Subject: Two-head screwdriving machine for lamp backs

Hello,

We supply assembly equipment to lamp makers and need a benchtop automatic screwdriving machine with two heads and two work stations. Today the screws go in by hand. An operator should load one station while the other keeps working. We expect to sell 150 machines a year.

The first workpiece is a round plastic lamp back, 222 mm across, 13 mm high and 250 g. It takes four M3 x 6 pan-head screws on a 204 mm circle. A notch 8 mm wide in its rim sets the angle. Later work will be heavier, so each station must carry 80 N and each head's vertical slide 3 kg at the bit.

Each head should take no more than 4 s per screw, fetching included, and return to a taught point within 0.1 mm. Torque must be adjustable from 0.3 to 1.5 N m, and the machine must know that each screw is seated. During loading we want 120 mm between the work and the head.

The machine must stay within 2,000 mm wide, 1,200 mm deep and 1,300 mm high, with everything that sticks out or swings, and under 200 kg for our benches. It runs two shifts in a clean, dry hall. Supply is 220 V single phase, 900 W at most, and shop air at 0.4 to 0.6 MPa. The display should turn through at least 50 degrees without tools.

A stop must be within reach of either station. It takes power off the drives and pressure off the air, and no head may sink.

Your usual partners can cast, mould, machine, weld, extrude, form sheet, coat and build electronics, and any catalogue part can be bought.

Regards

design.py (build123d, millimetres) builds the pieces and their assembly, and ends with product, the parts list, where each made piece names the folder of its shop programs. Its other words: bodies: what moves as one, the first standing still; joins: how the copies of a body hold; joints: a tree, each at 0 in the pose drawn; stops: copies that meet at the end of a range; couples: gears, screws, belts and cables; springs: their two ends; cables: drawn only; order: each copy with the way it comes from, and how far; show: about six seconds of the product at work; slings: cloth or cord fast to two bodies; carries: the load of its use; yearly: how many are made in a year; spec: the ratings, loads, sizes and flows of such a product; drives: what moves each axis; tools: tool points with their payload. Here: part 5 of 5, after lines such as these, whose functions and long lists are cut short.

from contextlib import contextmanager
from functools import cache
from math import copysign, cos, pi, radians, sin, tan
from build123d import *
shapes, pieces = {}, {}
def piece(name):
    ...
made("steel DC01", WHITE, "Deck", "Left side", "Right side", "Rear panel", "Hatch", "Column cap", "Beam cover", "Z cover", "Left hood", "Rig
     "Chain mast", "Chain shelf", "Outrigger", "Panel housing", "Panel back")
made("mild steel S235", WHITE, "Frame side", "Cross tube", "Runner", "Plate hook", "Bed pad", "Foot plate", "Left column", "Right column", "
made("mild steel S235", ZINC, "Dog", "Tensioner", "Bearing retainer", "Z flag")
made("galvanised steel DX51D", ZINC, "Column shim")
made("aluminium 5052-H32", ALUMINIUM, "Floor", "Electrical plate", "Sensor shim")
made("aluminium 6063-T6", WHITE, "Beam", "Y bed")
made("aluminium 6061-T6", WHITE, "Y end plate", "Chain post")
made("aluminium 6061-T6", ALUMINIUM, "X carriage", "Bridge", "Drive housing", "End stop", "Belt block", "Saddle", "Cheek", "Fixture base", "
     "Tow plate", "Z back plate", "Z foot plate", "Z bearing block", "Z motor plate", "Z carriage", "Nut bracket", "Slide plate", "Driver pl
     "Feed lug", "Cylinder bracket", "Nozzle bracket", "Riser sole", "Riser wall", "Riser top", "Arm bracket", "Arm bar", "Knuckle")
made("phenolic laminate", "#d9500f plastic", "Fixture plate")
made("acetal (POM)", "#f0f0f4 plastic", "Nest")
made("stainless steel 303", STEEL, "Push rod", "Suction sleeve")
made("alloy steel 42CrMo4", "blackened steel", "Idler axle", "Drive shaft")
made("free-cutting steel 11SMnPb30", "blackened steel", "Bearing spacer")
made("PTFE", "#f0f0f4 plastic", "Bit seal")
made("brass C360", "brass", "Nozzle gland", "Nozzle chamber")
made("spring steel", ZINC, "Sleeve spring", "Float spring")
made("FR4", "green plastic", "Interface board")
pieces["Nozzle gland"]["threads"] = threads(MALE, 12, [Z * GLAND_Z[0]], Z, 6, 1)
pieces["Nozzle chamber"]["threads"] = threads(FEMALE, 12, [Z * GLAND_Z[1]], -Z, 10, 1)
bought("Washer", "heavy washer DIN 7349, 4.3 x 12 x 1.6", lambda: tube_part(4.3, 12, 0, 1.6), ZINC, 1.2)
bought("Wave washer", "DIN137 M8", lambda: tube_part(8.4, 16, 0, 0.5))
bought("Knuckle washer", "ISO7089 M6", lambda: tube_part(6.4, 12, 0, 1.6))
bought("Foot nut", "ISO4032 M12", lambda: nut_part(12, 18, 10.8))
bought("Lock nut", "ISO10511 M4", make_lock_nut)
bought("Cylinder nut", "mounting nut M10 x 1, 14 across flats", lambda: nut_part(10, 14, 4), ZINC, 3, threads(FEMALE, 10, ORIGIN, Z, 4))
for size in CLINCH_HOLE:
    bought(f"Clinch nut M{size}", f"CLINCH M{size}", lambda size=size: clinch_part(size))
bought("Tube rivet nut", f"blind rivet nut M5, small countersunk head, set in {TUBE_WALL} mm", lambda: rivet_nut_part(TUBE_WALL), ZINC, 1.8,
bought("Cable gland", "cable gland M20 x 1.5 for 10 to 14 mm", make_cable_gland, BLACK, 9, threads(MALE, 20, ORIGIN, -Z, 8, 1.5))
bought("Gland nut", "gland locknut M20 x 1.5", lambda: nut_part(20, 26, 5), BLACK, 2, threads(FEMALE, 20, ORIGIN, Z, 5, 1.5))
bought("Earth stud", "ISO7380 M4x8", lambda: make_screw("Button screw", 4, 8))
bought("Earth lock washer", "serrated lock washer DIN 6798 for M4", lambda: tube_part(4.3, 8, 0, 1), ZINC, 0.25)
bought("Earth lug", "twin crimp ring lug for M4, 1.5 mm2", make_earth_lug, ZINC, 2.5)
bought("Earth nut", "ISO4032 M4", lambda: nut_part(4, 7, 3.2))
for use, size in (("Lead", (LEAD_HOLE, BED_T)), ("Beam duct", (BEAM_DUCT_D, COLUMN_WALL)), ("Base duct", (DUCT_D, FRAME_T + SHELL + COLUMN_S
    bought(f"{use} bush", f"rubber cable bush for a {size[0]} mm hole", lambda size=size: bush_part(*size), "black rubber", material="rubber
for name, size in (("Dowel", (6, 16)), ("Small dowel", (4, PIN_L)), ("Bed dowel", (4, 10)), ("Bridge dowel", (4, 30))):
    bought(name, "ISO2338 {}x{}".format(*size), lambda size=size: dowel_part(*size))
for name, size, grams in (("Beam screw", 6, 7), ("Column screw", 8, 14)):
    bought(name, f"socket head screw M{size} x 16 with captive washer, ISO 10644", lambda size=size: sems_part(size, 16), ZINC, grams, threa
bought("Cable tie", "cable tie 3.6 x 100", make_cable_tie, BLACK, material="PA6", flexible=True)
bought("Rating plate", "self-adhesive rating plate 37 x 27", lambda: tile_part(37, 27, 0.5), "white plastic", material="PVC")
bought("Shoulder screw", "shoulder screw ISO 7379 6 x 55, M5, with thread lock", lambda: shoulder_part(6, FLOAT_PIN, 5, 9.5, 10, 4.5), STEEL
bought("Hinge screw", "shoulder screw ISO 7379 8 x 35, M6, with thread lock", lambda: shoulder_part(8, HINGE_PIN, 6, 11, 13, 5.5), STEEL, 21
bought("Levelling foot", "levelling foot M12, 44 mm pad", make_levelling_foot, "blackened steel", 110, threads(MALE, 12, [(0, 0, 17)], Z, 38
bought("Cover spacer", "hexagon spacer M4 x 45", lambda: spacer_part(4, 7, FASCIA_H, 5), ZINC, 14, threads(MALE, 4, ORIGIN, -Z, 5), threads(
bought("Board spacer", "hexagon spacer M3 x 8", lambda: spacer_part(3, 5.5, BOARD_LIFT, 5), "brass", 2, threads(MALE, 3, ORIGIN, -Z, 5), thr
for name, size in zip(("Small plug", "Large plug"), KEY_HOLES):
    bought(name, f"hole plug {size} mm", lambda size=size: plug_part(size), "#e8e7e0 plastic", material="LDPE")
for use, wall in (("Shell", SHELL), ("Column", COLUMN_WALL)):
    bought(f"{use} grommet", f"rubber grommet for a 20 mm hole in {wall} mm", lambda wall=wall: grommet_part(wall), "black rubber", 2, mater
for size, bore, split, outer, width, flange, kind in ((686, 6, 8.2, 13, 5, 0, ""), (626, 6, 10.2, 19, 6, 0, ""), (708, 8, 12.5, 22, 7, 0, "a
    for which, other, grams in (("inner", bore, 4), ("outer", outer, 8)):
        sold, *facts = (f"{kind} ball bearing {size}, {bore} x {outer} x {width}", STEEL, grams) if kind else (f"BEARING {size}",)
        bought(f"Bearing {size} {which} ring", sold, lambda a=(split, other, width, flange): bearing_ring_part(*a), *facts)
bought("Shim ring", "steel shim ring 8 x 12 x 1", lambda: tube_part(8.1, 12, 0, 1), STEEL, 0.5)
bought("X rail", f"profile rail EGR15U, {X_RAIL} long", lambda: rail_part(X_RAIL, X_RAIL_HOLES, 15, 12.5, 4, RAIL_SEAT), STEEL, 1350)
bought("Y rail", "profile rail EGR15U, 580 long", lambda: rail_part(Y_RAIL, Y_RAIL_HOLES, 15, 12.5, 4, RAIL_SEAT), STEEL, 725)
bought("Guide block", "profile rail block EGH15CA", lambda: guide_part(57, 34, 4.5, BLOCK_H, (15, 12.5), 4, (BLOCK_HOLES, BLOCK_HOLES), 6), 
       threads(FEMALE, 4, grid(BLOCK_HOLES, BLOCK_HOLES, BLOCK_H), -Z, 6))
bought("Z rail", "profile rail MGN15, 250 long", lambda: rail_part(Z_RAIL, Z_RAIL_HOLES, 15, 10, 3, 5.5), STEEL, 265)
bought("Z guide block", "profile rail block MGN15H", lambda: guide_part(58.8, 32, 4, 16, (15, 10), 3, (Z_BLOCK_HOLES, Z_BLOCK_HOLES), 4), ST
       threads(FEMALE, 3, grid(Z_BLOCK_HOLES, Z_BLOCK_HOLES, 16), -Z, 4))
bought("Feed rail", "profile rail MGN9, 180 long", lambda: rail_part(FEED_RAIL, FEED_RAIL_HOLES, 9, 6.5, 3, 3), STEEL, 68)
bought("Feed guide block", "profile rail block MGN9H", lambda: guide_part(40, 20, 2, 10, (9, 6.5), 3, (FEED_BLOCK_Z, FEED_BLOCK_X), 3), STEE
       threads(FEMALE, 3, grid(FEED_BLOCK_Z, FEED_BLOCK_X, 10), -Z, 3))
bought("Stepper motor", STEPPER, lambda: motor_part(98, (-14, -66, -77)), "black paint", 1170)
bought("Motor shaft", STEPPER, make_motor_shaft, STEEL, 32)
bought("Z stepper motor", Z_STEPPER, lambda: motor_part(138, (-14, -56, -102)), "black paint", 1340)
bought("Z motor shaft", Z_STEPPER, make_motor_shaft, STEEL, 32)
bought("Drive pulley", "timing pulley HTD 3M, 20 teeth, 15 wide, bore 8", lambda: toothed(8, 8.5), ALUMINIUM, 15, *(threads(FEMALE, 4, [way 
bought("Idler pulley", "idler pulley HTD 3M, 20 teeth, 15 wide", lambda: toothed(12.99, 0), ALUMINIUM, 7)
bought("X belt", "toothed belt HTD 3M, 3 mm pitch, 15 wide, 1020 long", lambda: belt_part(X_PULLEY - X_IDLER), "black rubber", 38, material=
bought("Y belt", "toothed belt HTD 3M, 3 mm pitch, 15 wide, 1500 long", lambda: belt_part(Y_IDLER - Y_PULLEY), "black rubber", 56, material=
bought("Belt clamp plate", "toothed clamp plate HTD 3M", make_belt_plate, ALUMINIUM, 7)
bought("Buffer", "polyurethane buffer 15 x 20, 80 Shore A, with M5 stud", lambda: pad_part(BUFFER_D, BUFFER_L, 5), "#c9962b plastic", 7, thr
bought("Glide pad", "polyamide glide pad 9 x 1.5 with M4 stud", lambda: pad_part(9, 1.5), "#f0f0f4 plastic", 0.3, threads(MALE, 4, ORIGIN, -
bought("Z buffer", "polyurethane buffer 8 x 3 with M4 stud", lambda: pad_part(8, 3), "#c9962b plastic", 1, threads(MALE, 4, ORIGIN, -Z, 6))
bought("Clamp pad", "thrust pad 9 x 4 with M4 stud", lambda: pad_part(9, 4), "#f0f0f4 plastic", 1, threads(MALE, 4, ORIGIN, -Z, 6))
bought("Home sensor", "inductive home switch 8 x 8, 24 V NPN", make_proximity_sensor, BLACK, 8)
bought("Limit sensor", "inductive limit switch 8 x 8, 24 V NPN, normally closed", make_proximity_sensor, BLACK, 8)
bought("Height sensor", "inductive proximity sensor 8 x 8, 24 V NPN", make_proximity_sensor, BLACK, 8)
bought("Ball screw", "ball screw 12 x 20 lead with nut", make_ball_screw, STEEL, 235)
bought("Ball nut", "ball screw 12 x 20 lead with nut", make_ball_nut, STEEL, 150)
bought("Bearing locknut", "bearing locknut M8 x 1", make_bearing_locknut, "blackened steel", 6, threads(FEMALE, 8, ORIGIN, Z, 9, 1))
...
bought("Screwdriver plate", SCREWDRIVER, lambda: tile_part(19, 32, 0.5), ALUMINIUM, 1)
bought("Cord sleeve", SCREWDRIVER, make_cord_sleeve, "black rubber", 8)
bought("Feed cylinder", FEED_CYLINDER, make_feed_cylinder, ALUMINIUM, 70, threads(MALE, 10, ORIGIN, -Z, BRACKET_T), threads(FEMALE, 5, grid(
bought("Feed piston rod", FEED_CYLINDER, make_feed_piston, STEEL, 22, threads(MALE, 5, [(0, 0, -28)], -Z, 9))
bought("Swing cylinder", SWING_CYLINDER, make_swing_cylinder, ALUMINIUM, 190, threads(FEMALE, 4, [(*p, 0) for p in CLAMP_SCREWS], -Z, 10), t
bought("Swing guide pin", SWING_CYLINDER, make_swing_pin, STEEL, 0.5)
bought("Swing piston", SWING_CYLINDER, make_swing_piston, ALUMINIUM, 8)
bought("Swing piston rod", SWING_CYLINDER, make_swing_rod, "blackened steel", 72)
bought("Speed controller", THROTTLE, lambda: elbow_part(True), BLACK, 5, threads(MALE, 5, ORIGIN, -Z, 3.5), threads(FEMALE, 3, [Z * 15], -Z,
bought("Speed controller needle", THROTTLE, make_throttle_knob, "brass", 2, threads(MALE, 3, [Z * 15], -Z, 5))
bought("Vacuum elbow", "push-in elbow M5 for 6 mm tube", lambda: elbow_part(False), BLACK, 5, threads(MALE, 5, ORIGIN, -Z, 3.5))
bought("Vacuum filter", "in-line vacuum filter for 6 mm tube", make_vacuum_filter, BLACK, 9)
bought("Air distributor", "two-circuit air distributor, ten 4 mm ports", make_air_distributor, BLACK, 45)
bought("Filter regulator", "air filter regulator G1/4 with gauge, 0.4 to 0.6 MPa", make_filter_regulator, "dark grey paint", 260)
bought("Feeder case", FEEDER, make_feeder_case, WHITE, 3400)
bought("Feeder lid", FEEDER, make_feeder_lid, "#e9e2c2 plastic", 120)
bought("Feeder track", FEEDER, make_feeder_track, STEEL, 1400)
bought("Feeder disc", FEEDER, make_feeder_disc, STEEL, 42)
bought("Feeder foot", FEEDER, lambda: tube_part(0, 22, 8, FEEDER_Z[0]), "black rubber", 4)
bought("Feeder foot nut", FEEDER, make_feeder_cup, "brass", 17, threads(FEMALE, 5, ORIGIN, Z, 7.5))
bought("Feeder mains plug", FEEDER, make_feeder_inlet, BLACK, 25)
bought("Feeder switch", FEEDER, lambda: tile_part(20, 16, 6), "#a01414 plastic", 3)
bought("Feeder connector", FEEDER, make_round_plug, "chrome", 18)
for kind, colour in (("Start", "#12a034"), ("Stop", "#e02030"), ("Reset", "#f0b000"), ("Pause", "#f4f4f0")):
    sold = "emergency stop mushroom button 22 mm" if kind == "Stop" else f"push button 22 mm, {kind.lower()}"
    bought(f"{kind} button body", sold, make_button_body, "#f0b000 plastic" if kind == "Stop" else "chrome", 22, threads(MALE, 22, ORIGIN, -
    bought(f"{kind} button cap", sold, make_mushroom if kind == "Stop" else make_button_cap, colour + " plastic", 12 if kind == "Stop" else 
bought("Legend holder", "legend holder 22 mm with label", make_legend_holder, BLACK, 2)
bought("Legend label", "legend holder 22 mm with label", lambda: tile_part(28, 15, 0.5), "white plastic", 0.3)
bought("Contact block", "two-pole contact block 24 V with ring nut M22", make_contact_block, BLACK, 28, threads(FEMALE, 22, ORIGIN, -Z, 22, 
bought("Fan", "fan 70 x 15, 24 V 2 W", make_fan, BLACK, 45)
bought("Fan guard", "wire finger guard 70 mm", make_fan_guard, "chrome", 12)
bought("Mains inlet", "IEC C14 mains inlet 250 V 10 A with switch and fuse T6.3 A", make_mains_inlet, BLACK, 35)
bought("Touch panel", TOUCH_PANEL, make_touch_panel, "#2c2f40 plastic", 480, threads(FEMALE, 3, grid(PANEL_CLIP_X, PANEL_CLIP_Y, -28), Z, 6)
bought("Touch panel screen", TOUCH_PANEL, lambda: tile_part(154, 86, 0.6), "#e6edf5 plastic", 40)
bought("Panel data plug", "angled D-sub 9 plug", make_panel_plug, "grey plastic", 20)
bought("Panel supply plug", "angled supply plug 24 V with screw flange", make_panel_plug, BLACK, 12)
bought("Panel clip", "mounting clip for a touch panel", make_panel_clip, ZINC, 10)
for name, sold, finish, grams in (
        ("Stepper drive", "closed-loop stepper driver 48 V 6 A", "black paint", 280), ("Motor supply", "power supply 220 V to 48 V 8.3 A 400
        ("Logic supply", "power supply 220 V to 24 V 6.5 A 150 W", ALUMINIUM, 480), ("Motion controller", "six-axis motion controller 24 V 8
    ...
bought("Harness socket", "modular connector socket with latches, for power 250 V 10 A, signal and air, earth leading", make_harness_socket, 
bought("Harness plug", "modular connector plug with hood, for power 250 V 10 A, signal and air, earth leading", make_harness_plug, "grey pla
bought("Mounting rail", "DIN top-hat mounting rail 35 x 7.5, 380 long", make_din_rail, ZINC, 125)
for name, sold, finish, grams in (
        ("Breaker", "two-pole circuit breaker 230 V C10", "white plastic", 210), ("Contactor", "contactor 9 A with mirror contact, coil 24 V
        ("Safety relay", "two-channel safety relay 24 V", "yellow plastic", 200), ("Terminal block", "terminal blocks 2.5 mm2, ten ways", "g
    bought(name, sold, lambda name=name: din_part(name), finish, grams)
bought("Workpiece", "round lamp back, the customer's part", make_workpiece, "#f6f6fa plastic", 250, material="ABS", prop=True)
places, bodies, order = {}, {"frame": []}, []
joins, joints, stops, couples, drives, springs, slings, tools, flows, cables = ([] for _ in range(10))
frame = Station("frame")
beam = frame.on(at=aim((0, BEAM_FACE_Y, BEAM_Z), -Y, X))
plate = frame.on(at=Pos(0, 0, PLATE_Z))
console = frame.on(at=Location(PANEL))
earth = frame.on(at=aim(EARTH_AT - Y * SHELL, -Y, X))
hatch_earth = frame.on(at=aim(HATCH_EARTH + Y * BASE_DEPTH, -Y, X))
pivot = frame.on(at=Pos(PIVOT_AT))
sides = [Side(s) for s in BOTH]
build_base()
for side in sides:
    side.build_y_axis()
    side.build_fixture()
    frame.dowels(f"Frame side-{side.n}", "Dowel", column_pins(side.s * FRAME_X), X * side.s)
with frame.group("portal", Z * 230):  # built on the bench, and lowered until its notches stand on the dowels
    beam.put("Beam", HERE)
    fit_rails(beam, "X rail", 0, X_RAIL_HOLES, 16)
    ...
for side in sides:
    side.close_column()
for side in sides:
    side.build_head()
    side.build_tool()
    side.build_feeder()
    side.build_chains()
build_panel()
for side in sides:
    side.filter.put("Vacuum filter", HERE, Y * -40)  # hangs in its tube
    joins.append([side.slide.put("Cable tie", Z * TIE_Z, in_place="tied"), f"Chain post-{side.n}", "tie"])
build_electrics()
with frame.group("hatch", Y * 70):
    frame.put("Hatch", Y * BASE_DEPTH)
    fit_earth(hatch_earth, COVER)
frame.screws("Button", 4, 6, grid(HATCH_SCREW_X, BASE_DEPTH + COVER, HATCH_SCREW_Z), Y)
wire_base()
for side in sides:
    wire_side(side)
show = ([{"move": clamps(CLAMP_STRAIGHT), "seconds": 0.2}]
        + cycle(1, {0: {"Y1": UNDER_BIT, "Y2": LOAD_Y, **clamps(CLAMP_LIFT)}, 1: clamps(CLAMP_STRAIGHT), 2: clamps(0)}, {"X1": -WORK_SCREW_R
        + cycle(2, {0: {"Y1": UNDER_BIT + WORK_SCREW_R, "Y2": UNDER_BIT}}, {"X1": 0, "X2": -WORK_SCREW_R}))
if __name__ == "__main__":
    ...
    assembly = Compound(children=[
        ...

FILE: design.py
        *[at * piece("Cross tube") for at in places["Cross tube"]],  # Cross tube
        *[at * piece("Tube rivet nut") for at in places["Tube rivet nut"]],  # Tube rivet nut
        *[at * piece("Left side") for at in places["Left side"]],  # Left side
        *[at * piece("Clinch nut M4") for at in places["Clinch nut M4"]],  # Clinch nut M4
        *[at * piece("Right side") for at in places["Right side"]],  # Right side
        *[at * piece("Foot plate") for at in places["Foot plate"]],  # Foot plate
        *[at * piece("Rear panel") for at in places["Rear panel"]],  # Rear panel
        *[at * piece("Clinch nut M3") for at in places["Clinch nut M3"]],  # Clinch nut M3
        *[at * piece("Deck") for at in places["Deck"]],  # Deck
        *[at * piece("Runner") for at in places["Runner"]],  # Runner
        *[at * piece("Plate hook") for at in places["Plate hook"]],  # Plate hook
        *[at * piece("Bed pad") for at in places["Bed pad"]],  # Bed pad
        *[at * piece("Levelling foot") for at in places["Levelling foot"]],  # Levelling foot
        *[at * piece("Foot nut") for at in places["Foot nut"]],  # Foot nut
        *[at * piece("Legend holder") for at in places["Legend holder"]],  # Legend holder
        *[at * piece("Legend label") for at in places["Legend label"]],  # Legend label
        *[at * piece("Start button body") for at in places["Start button body"]],  # Start button body
        *[at * piece("Start button cap") for at in places["Start button cap"]],  # Start button cap
        *[at * piece("Contact block") for at in places["Contact block"]],  # Contact block
        *[at * piece("Stop button body") for at in places["Stop button body"]],  # Stop button body
        *[at * piece("Stop button cap") for at in places["Stop button cap"]],  # Stop button cap
        *[at * piece("Reset button body") for at in places["Reset button body"]],  # Reset button body
        *[at * piece("Reset button cap") for at in places["Reset button cap"]],  # Reset button cap
        *[at * piece("Pause button body") for at in places["Pause button body"]],  # Pause button body
        *[at * piece("Pause button cap") for at in places["Pause button cap"]],  # Pause button cap
        *[at * piece("Fan") for at in places["Fan"]],  # Fan
        *[at * piece("Fan guard") for at in places["Fan guard"]],  # Fan guard
        *[at * piece("Lock nut") for at in places["Lock nut"]],  # Lock nut
        *[at * piece("Mains inlet") for at in places["Mains inlet"]],  # Mains inlet
        *[at * piece("Earth stud") for at in places["Earth stud"]],  # Earth stud
        *[at * piece("Earth lock washer") for at in places["Earth lock washer"]],  # Earth lock washer
        *[at * piece("Earth lug") for at in places["Earth lug"]],  # Earth lug
        *[at * piece("Earth nut") for at in places["Earth nut"]],  # Earth nut
        *[at * piece("Filter regulator") for at in places["Filter regulator"]],  # Filter regulator
        *[at * piece("Shell grommet") for at in places["Shell grommet"]],  # Shell grommet
        *[at * piece("Rating plate") for at in places["Rating plate"]],  # Rating plate
        *[at * piece("Floor") for at in places["Floor"]],  # Floor
        *[at * piece("Y bed") for at in places["Y bed"]],  # Y bed
        *[at * piece("Bed dowel") for at in places["Bed dowel"]],  # Bed dowel
        *[at * piece("Y end plate") for at in places["Y end plate"]],  # Y end plate
        *[at * piece("Y rail") for at in places["Y rail"]],  # Y rail
        *[at * piece("Drive housing") for at in places["Drive housing"]],  # Drive housing
        *[at * piece("Bearing F608 inner ring") for at in places["Bearing F608 inner ring"]],  # Bearing F608 inner ring
        *[at * piece("Bearing F608 outer ring") for at in places["Bearing F608 outer ring"]],  # Bearing F608 outer ring
        *[at * piece("Drive shaft") for at in places["Drive shaft"]],  # Drive shaft
        *[at * piece("Bearing spacer") for at in places["Bearing spacer"]],  # Bearing spacer
        *[at * piece("Shim ring") for at in places["Shim ring"]],  # Shim ring
        *[at * piece("Drive pulley") for at in places["Drive pulley"]],  # Drive pulley
        *[at * piece("Drive coupling") for at in places["Drive coupling"]],  # Drive coupling
        *[at * piece("Stepper motor") for at in places["Stepper motor"]],  # Stepper motor
        *[at * piece("Motor shaft") for at in places["Motor shaft"]],  # Motor shaft
        *[at * piece("Tensioner") for at in places["Tensioner"]],  # Tensioner
        *[at * piece("Washer") for at in places["Washer"]],  # Washer
        *[at * piece("Idler pulley") for at in places["Idler pulley"]],  # Idler pulley
        *[at * piece("Bearing 686 inner ring") for at in places["Bearing 686 inner ring"]],  # Bearing 686 inner ring
        *[at * piece("Bearing 686 outer ring") for at in places["Bearing 686 outer ring"]],  # Bearing 686 outer ring
        *[at * piece("Idler axle") for at in places["Idler axle"]],  # Idler axle
        *[at * piece("End stop") for at in places["End stop"]],  # End stop
        *[at * piece("Buffer") for at in places["Buffer"]],  # Buffer
        *[at * piece("Lead bush") for at in places["Lead bush"]],  # Lead bush
        *[at * piece("Limit sensor") for at in places["Limit sensor"]],  # Limit sensor
        *[at * piece("Home sensor") for at in places["Home sensor"]],  # Home sensor
        *[at * piece("Guide block") for at in places["Guide block"]],  # Guide block
        *[at * piece("Belt block") for at in places["Belt block"]],  # Belt block
        *[at * piece("Belt clamp plate") for at in places["Belt clamp plate"]],  # Belt clamp plate
        *[at * piece("Y belt") for at in places["Y belt"]],  # Y belt
        *[at * piece("Saddle") for at in places["Saddle"]],  # Saddle
        *[at * piece("Small dowel") for at in places["Small dowel"]],  # Small dowel
        *[at * piece("Glide pad") for at in places["Glide pad"]],  # Glide pad
        *[at * piece("Dog") for at in places["Dog"]],  # Dog
        *[at * piece("Cheek") for at in places["Cheek"]],  # Cheek
        *[at * piece("Dowel") for at in places["Dowel"]],  # Dowel
        *[at * piece("Y cover") for at in places["Y cover"]],  # Y cover
        *[at * piece("Fixture base") for at in places["Fixture base"]],  # Fixture base
        *[at * piece("Fixture wall") for at in places["Fixture wall"]],  # Fixture wall
        *[at * piece("Air distributor") for at in places["Air distributor"]],  # Air distributor
        *[at * piece("Tow plate") for at in places["Tow plate"]],  # Tow plate
        *[at * piece("Fixture plate") for at in places["Fixture plate"]],  # Fixture plate
        *[at * piece("Swing cylinder") for at in places["Swing cylinder"]],  # Swing cylinder
        *[at * piece("Swing piston") for at in places["Swing piston"]],  # Swing piston
        *[at * piece("Swing piston rod") for at in places["Swing piston rod"]],  # Swing piston rod
        *[at * piece("Swing guide pin") for at in places["Swing guide pin"]],  # Swing guide pin
        *[at * piece("Speed controller") for at in places["Speed controller"]],  # Speed controller
        *[at * piece("Speed controller needle") for at in places["Speed controller needle"]],  # Speed controller needle
        *[at * piece("Nest") for at in places["Nest"]],  # Nest
        *[at * piece("Work stop") for at in places["Work stop"]],  # Work stop
        *[at * piece("Workpiece") for at in places["Workpiece"]],  # Workpiece
        *[at * piece("Clamp arm") for at in places["Clamp arm"]],  # Clamp arm
        *[at * piece("Clamp cap") for at in places["Clamp cap"]],  # Clamp cap
        *[at * piece("Clamp pad") for at in places["Clamp pad"]],  # Clamp pad
        *[at * piece("Beam") for at in places["Beam"]],  # Beam
        *[at * piece("X rail") for at in places["X rail"]],  # X rail
        *[at * piece("X belt") for at in places["X belt"]],  # X belt
        *[at * piece("X carriage") for at in places["X carriage"]],  # X carriage
        *[at * piece("Bridge dowel") for at in places["Bridge dowel"]],  # Bridge dowel
        *[at * piece("Cover spacer") for at in places["Cover spacer"]],  # Cover spacer
        *[at * piece("Beam cover") for at in places["Beam cover"]],  # Beam cover
        *[at * piece("Left column") for at in places["Left column"]],  # Left column
        *[at * piece("Column cap") for at in places["Column cap"]],  # Column cap
        *[at * piece("Beam duct bush") for at in places["Beam duct bush"]],  # Beam duct bush
        *[at * piece("Column grommet") for at in places["Column grommet"]],  # Column grommet
        *[at * piece("Cable gland") for at in places["Cable gland"]],  # Cable gland
        *[at * piece("Gland nut") for at in places["Gland nut"]],  # Gland nut
        *[at * piece("Beam screw") for at in places["Beam screw"]],  # Beam screw
        *[at * piece("Right column") for at in places["Right column"]],  # Right column
        *[at * piece("Column shim") for at in places["Column shim"]],  # Column shim
        *[at * piece("Column screw") for at in places["Column screw"]],  # Column screw
        *[at * piece("Base duct bush") for at in places["Base duct bush"]],  # Base duct bush
        *[at * piece("Large plug") for at in places["Large plug"]],  # Large plug
        *[at * piece("Small plug") for at in places["Small plug"]],  # Small plug
        *[at * piece("Bridge") for at in places["Bridge"]],  # Bridge
        *[at * piece("Z back plate") for at in places["Z back plate"]],  # Z back plate
        *[at * piece("Z rail") for at in places["Z rail"]],  # Z rail
        *[at * piece("Z guide block") for at in places["Z guide block"]],  # Z guide block
        *[at * piece("Z carriage") for at in places["Z carriage"]],  # Z carriage
        *[at * piece("Nut bracket") for at in places["Nut bracket"]],  # Nut bracket
        *[at * piece("Z flag") for at in places["Z flag"]],  # Z flag
        *[at * piece("Z foot plate") for at in places["Z foot plate"]],  # Z foot plate
        *[at * piece("Bearing 626 inner ring") for at in places["Bearing 626 inner ring"]],  # Bearing 626 inner ring
        *[at * piece("Bearing 626 outer ring") for at in places["Bearing 626 outer ring"]],  # Bearing 626 outer ring
        *[at * piece("Z buffer") for at in places["Z buffer"]],  # Z buffer
        *[at * piece("Ball screw") for at in places["Ball screw"]],  # Ball screw
        *[at * piece("Ball nut") for at in places["Ball nut"]],  # Ball nut
        *[at * piece("Z bearing block") for at in places["Z bearing block"]],  # Z bearing block
        *[at * piece("Bearing 708 inner ring") for at in places["Bearing 708 inner ring"]],  # Bearing 708 inner ring
        *[at * piece("Bearing 708 outer ring") for at in places["Bearing 708 outer ring"]],  # Bearing 708 outer ring
        *[at * piece("Bearing retainer") for at in places["Bearing retainer"]],  # Bearing retainer
        *[at * piece("Bearing locknut") for at in places["Bearing locknut"]],  # Bearing locknut
        *[at * piece("Coupling") for at in places["Coupling"]],  # Coupling
        *[at * piece("Z motor plate") for at in places["Z motor plate"]],  # Z motor plate
        *[at * piece("Z stepper motor") for at in places["Z stepper motor"]],  # Z stepper motor
        *[at * piece("Z motor shaft") for at in places["Z motor shaft"]],  # Z motor shaft
        *[at * piece("Left hood") for at in places["Left hood"]],  # Left hood
        *[at * piece("Z cover") for at in places["Z cover"]],  # Z cover
        *[at * piece("Right hood") for at in places["Right hood"]],  # Right hood
        *[at * piece("Chain mast") for at in places["Chain mast"]],  # Chain mast
        *[at * piece("Chain shelf") for at in places["Chain shelf"]],  # Chain shelf
        *[at * piece("Slide plate") for at in places["Slide plate"]],  # Slide plate
        *[at * piece("Feed rail") for at in places["Feed rail"]],  # Feed rail
        *[at * piece("Sensor shim") for at in places["Sensor shim"]],  # Sensor shim
        *[at * piece("Height sensor") for at in places["Height sensor"]],  # Height sensor
        *[at * piece("Cylinder bracket") for at in places["Cylinder bracket"]],  # Cylinder bracket
        *[at * piece("Chain post") for at in places["Chain post"]],  # Chain post
        *[at * piece("Feed cylinder") for at in places["Feed cylinder"]],  # Feed cylinder
        *[at * piece("Feed piston rod") for at in places["Feed piston rod"]],  # Feed piston rod
        *[at * piece("Cylinder nut") for at in places["Cylinder nut"]],  # Cylinder nut
        *[at * piece("Push rod") for at in places["Push rod"]],  # Push rod
        *[at * piece("Float spring") for at in places["Float spring"]],  # Float spring
        *[at * piece("Feed guide block") for at in places["Feed guide block"]],  # Feed guide block
        *[at * piece("Driver plate") for at in places["Driver plate"]],  # Driver plate
        *[at * piece("Feed lug") for at in places["Feed lug"]],  # Feed lug
        *[at * piece("Driver saddle") for at in places["Driver saddle"]],  # Driver saddle
        *[at * piece("Shoulder screw") for at in places["Shoulder screw"]],  # Shoulder screw
        *[at * piece("Screwdriver case") for at in places["Screwdriver case"]],  # Screwdriver case
        *[at * piece("Screwdriver nose") for at in places["Screwdriver nose"]],  # Screwdriver nose
        *[at * piece("Screwdriver lever") for at in places["Screwdriver lever"]],  # Screwdriver lever
        *[at * piece("Screwdriver switch") for at in places["Screwdriver switch"]],  # Screwdriver switch
        *[at * piece("Screwdriver plate") for at in places["Screwdriver plate"]],  # Screwdriver plate
        *[at * piece("Cord sleeve") for at in places["Cord sleeve"]],  # Cord sleeve
        *[at * piece("Screwdriver spindle") for at in places["Screwdriver spindle"]],  # Screwdriver spindle
        *[at * piece("Driver cap") for at in places["Driver cap"]],  # Driver cap
        *[at * piece("Nozzle bracket") for at in places["Nozzle bracket"]],  # Nozzle bracket
        *[at * piece("Nozzle chamber") for at in places["Nozzle chamber"]],  # Nozzle chamber
        *[at * piece("Suction sleeve") for at in places["Suction sleeve"]],  # Suction sleeve
        *[at * piece("Sleeve spring") for at in places["Sleeve spring"]],  # Sleeve spring
        *[at * piece("Nozzle gland") for at in places["Nozzle gland"]],  # Nozzle gland
        *[at * piece("Bit seal") for at in places["Bit seal"]],  # Bit seal
        *[at * piece("Vacuum elbow") for at in places["Vacuum elbow"]],  # Vacuum elbow
        *[at * piece("Outrigger") for at in places["Outrigger"]],  # Outrigger
        *[at * piece("Clinch nut M5") for at in places["Clinch nut M5"]],  # Clinch nut M5
        *[at * piece("Riser sole") for at in places["Riser sole"]],  # Riser sole
        *[at * piece("Riser wall") for at in places["Riser wall"]],  # Riser wall
        *[at * piece("Feeder track") for at in places["Feeder track"]],  # Feeder track
        *[at * piece("Feeder case") for at in places["Feeder case"]],  # Feeder case
        *[at * piece("Feeder lid") for at in places["Feeder lid"]],  # Feeder lid
        *[at * piece("Feeder foot") for at in places["Feeder foot"]],  # Feeder foot
        *[at * piece("Feeder foot nut") for at in places["Feeder foot nut"]],  # Feeder foot nut
        *[at * piece("Feeder connector") for at in places["Feeder connector"]],  # Feeder connector
        *[at * piece("Feeder switch") for at in places["Feeder switch"]],  # Feeder switch
        *[at * piece("Feeder mains plug") for at in places["Feeder mains plug"]],  # Feeder mains plug
        *[at * piece("Feeder disc") for at in places["Feeder disc"]],  # Feeder disc
        *[at * piece("Riser top") for at in places["Riser top"]],  # Riser top
        *[at * piece("Large chain bracket") for at in places["Large chain bracket"]],  # Large chain bracket
        *[at * piece("Left X chain") for at in places["Left X chain"]],  # Left X chain
        *[at * piece("Z chain") for at in places["Z chain"]],  # Z chain
        *[at * piece("Small chain bracket") for at in places["Small chain bracket"]],  # Small chain bracket
        *[at * piece("Y chain") for at in places["Y chain"]],  # Y chain
        *[at * piece("Right X chain") for at in places["Right X chain"]],  # Right X chain
        *[at * piece("Arm bracket") for at in places["Arm bracket"]],  # Arm bracket
        *[at * piece("Arm bar") for at in places["Arm bar"]],  # Arm bar
        *[at * piece("Knuckle") for at in places["Knuckle"]],  # Knuckle
        *[at * piece("Wave washer") for at in places["Wave washer"]],  # Wave washer
        *[at * piece("Hinge screw") for at in places["Hinge screw"]],  # Hinge screw
        *[at * piece("Knuckle washer") for at in places["Knuckle washer"]],  # Knuckle washer
        *[at * piece("Panel back") for at in places["Panel back"]],  # Panel back
        *[at * piece("Panel housing") for at in places["Panel housing"]],  # Panel housing
        *[at * piece("Touch panel") for at in places["Touch panel"]],  # Touch panel
        *[at * piece("Touch panel screen") for at in places["Touch panel screen"]],  # Touch panel screen
        *[at * piece("Panel clip") for at in places["Panel clip"]],  # Panel clip
        *[at * piece("Panel data plug") for at in places["Panel data plug"]],  # Panel data plug
        *[at * piece("Panel supply plug") for at in places["Panel supply plug"]],  # Panel supply plug
        *[at * piece("Vacuum filter") for at in places["Vacuum filter"]],  # Vacuum filter
        *[at * piece("Cable tie") for at in places["Cable tie"]],  # Cable tie
        *[at * piece("Electrical plate") for at in places["Electrical plate"]],  # Electrical plate
        *[at * piece("Stepper drive") for at in places["Stepper drive"]],  # Stepper drive
        *[at * piece("Motor supply") for at in places["Motor supply"]],  # Motor supply
        *[at * piece("Logic supply") for at in places["Logic supply"]],  # Logic supply
        *[at * piece("Motion controller") for at in places["Motion controller"]],  # Motion controller
        *[at * piece("Screwdriver supply") for at in places["Screwdriver supply"]],  # Screwdriver supply
        *[at * piece("Mains filter") for at in places["Mains filter"]],  # Mains filter
        *[at * piece("Valve manifold") for at in places["Valve manifold"]],  # Valve manifold
        *[at * piece("Dump valve") for at in places["Dump valve"]],  # Dump valve
        *[at * piece("Vacuum ejector") for at in places["Vacuum ejector"]],  # Vacuum ejector
        *[at * piece("Mounting rail") for at in places["Mounting rail"]],  # Mounting rail
        *[at * piece("Breaker") for at in places["Breaker"]],  # Breaker
        *[at * piece("Contactor") for at in places["Contactor"]],  # Contactor
        *[at * piece("Safety relay") for at in places["Safety relay"]],  # Safety relay
        *[at * piece("Terminal block") for at in places["Terminal block"]],  # Terminal block
        *[at * piece("Harness socket") for at in places["Harness socket"]],  # Harness socket
        *[at * piece("Board spacer") for at in places["Board spacer"]],  # Board spacer
        *[at * piece("Interface board") for at in places["Interface board"]],  # Interface board
        *[at * piece("Harness plug") for at in places["Harness plug"]],  # Harness plug
        *[at * piece("Hatch") for at in places["Hatch"]],  # Hatch
        *[at * piece("Button screw M3x10") for at in places["Button screw M3x10"]],  # Button screw M3x10
        *[at * piece("Button screw M3x5") for at in places["Button screw M3x5"]],  # Button screw M3x5

        *[at * piece("Button screw M3x6") for at in places["Button screw M3x6"]],  # Button screw M3x6
        *[at * piece("Button screw M3x8") for at in places["Button screw M3x8"]],  # Button screw M3x8
        *[at * piece("Button screw M4x10") for at in places["Button screw M4x10"]],  # Button screw M4x10
        *[at * piece("Button screw M4x25") for at in places["Button screw M4x25"]],  # Button screw M4x25
        *[at * piece("Button screw M4x6") for at in places["Button screw M4x6"]],  # Button screw M4x6
        *[at * piece("Button screw M4x6 with thread lock") for at in places["Button screw M4x6 with thread lock"]],  # Button screw M4x6 with thread lock
        *[at * piece("Button screw M4x8") for at in places["Button screw M4x8"]],  # Button screw M4x8
        *[at * piece("Button screw M4x8 with thread lock") for at in places["Button screw M4x8 with thread lock"]],  # Button screw M4x8 with thread lock
        *[at * piece("Button screw M5x12") for at in places["Button screw M5x12"]],  # Button screw M5x12
        *[at * piece("Button screw M5x12 with thread lock") for at in places["Button screw M5x12 with thread lock"]],  # Button screw M5x12 with thread lock
        *[at * piece("Button screw M5x16") for at in places["Button screw M5x16"]],  # Button screw M5x16
        *[at * piece("Button screw M5x20") for at in places["Button screw M5x20"]],  # Button screw M5x20
        *[at * piece("Cap screw M3x10") for at in places["Cap screw M3x10"]],  # Cap screw M3x10
        *[at * piece("Cap screw M3x12") for at in places["Cap screw M3x12"]],  # Cap screw M3x12
        *[at * piece("Cap screw M3x12 with thread lock") for at in places["Cap screw M3x12 with thread lock"]],  # Cap screw M3x12 with thread lock
        *[at * piece("Cap screw M3x35") for at in places["Cap screw M3x35"]],  # Cap screw M3x35
        *[at * piece("Cap screw M3x5 with thread lock") for at in places["Cap screw M3x5 with thread lock"]],  # Cap screw M3x5 with thread lock
        *[at * piece("Cap screw M3x8") for at in places["Cap screw M3x8"]],  # Cap screw M3x8
        *[at * piece("Cap screw M4x10") for at in places["Cap screw M4x10"]],  # Cap screw M4x10
        *[at * piece("Cap screw M4x12") for at in places["Cap screw M4x12"]],  # Cap screw M4x12
        *[at * piece("Cap screw M4x12 with thread lock") for at in places["Cap screw M4x12 with thread lock"]],  # Cap screw M4x12 with thread lock
        *[at * piece("Cap screw M4x14") for at in places["Cap screw M4x14"]],  # Cap screw M4x14
        *[at * piece("Cap screw M4x16") for at in places["Cap screw M4x16"]],  # Cap screw M4x16
        *[at * piece("Cap screw M4x18 with thread lock") for at in places["Cap screw M4x18 with thread lock"]],  # Cap screw M4x18 with thread lock
        *[at * piece("Cap screw M4x20") for at in places["Cap screw M4x20"]],  # Cap screw M4x20
        *[at * piece("Cap screw M4x25 with thread lock") for at in places["Cap screw M4x25 with thread lock"]],  # Cap screw M4x25 with thread lock
        *[at * piece("Cap screw M5x12 with thread lock") for at in places["Cap screw M5x12 with thread lock"]],  # Cap screw M5x12 with thread lock
        *[at * piece("Cap screw M5x16") for at in places["Cap screw M5x16"]],  # Cap screw M5x16
        *[at * piece("Cap screw M5x35") for at in places["Cap screw M5x35"]],  # Cap screw M5x35
        *[at * piece("Cap screw M6x20") for at in places["Cap screw M6x20"]],  # Cap screw M6x20
        *[at * piece("Cap screw M6x35") for at in places["Cap screw M6x35"]],  # Cap screw M6x35
        *[at * piece("Cap screw M8x14") for at in places["Cap screw M8x14"]],  # Cap screw M8x14
        *[at * piece("Countersunk screw M3x16") for at in places["Countersunk screw M3x16"]],  # Countersunk screw M3x16
        *[at * piece("Countersunk screw M4x12") for at in places["Countersunk screw M4x12"]],  # Countersunk screw M4x12
        *[at * piece("Countersunk screw M4x16") for at in places["Countersunk screw M4x16"]],  # Countersunk screw M4x16
        *[at * piece("Countersunk screw M4x20") for at in places["Countersunk screw M4x20"]],  # Countersunk screw M4x20
        *[at * piece("Countersunk screw M5x20") for at in places["Countersunk screw M5x20"]],  # Countersunk screw M5x20
        *[at * piece("Set screw M4x5") for at in places["Set screw M4x5"]],  # Set screw M4x5
        *[at * piece("Set screw M4x5 with thread lock") for at in places["Set screw M4x5 with thread lock"]],  # Set screw M4x5 with thread lock
    ])

product = {
    "name": "Dual-head automatic screwdriving robot",
    "yearly": 150,
    "pieces": pieces,
    "bodies": bodies,
    "joins": joins,
    "joints": joints,
    "stops": stops,
    "couples": couples,
    "springs": springs,
    "slings": slings,
    "drives": drives,
    "tools": tools,
    "cables": cables,
    "order": order,
    "carries": [{"on": [f"Nest-{side.n}"], "newtons": 80} for side in sides],
    "spec": {"grams": 150000,
             "volts": 220, "watts": 900, "flows": flows},
    "show": show,
}
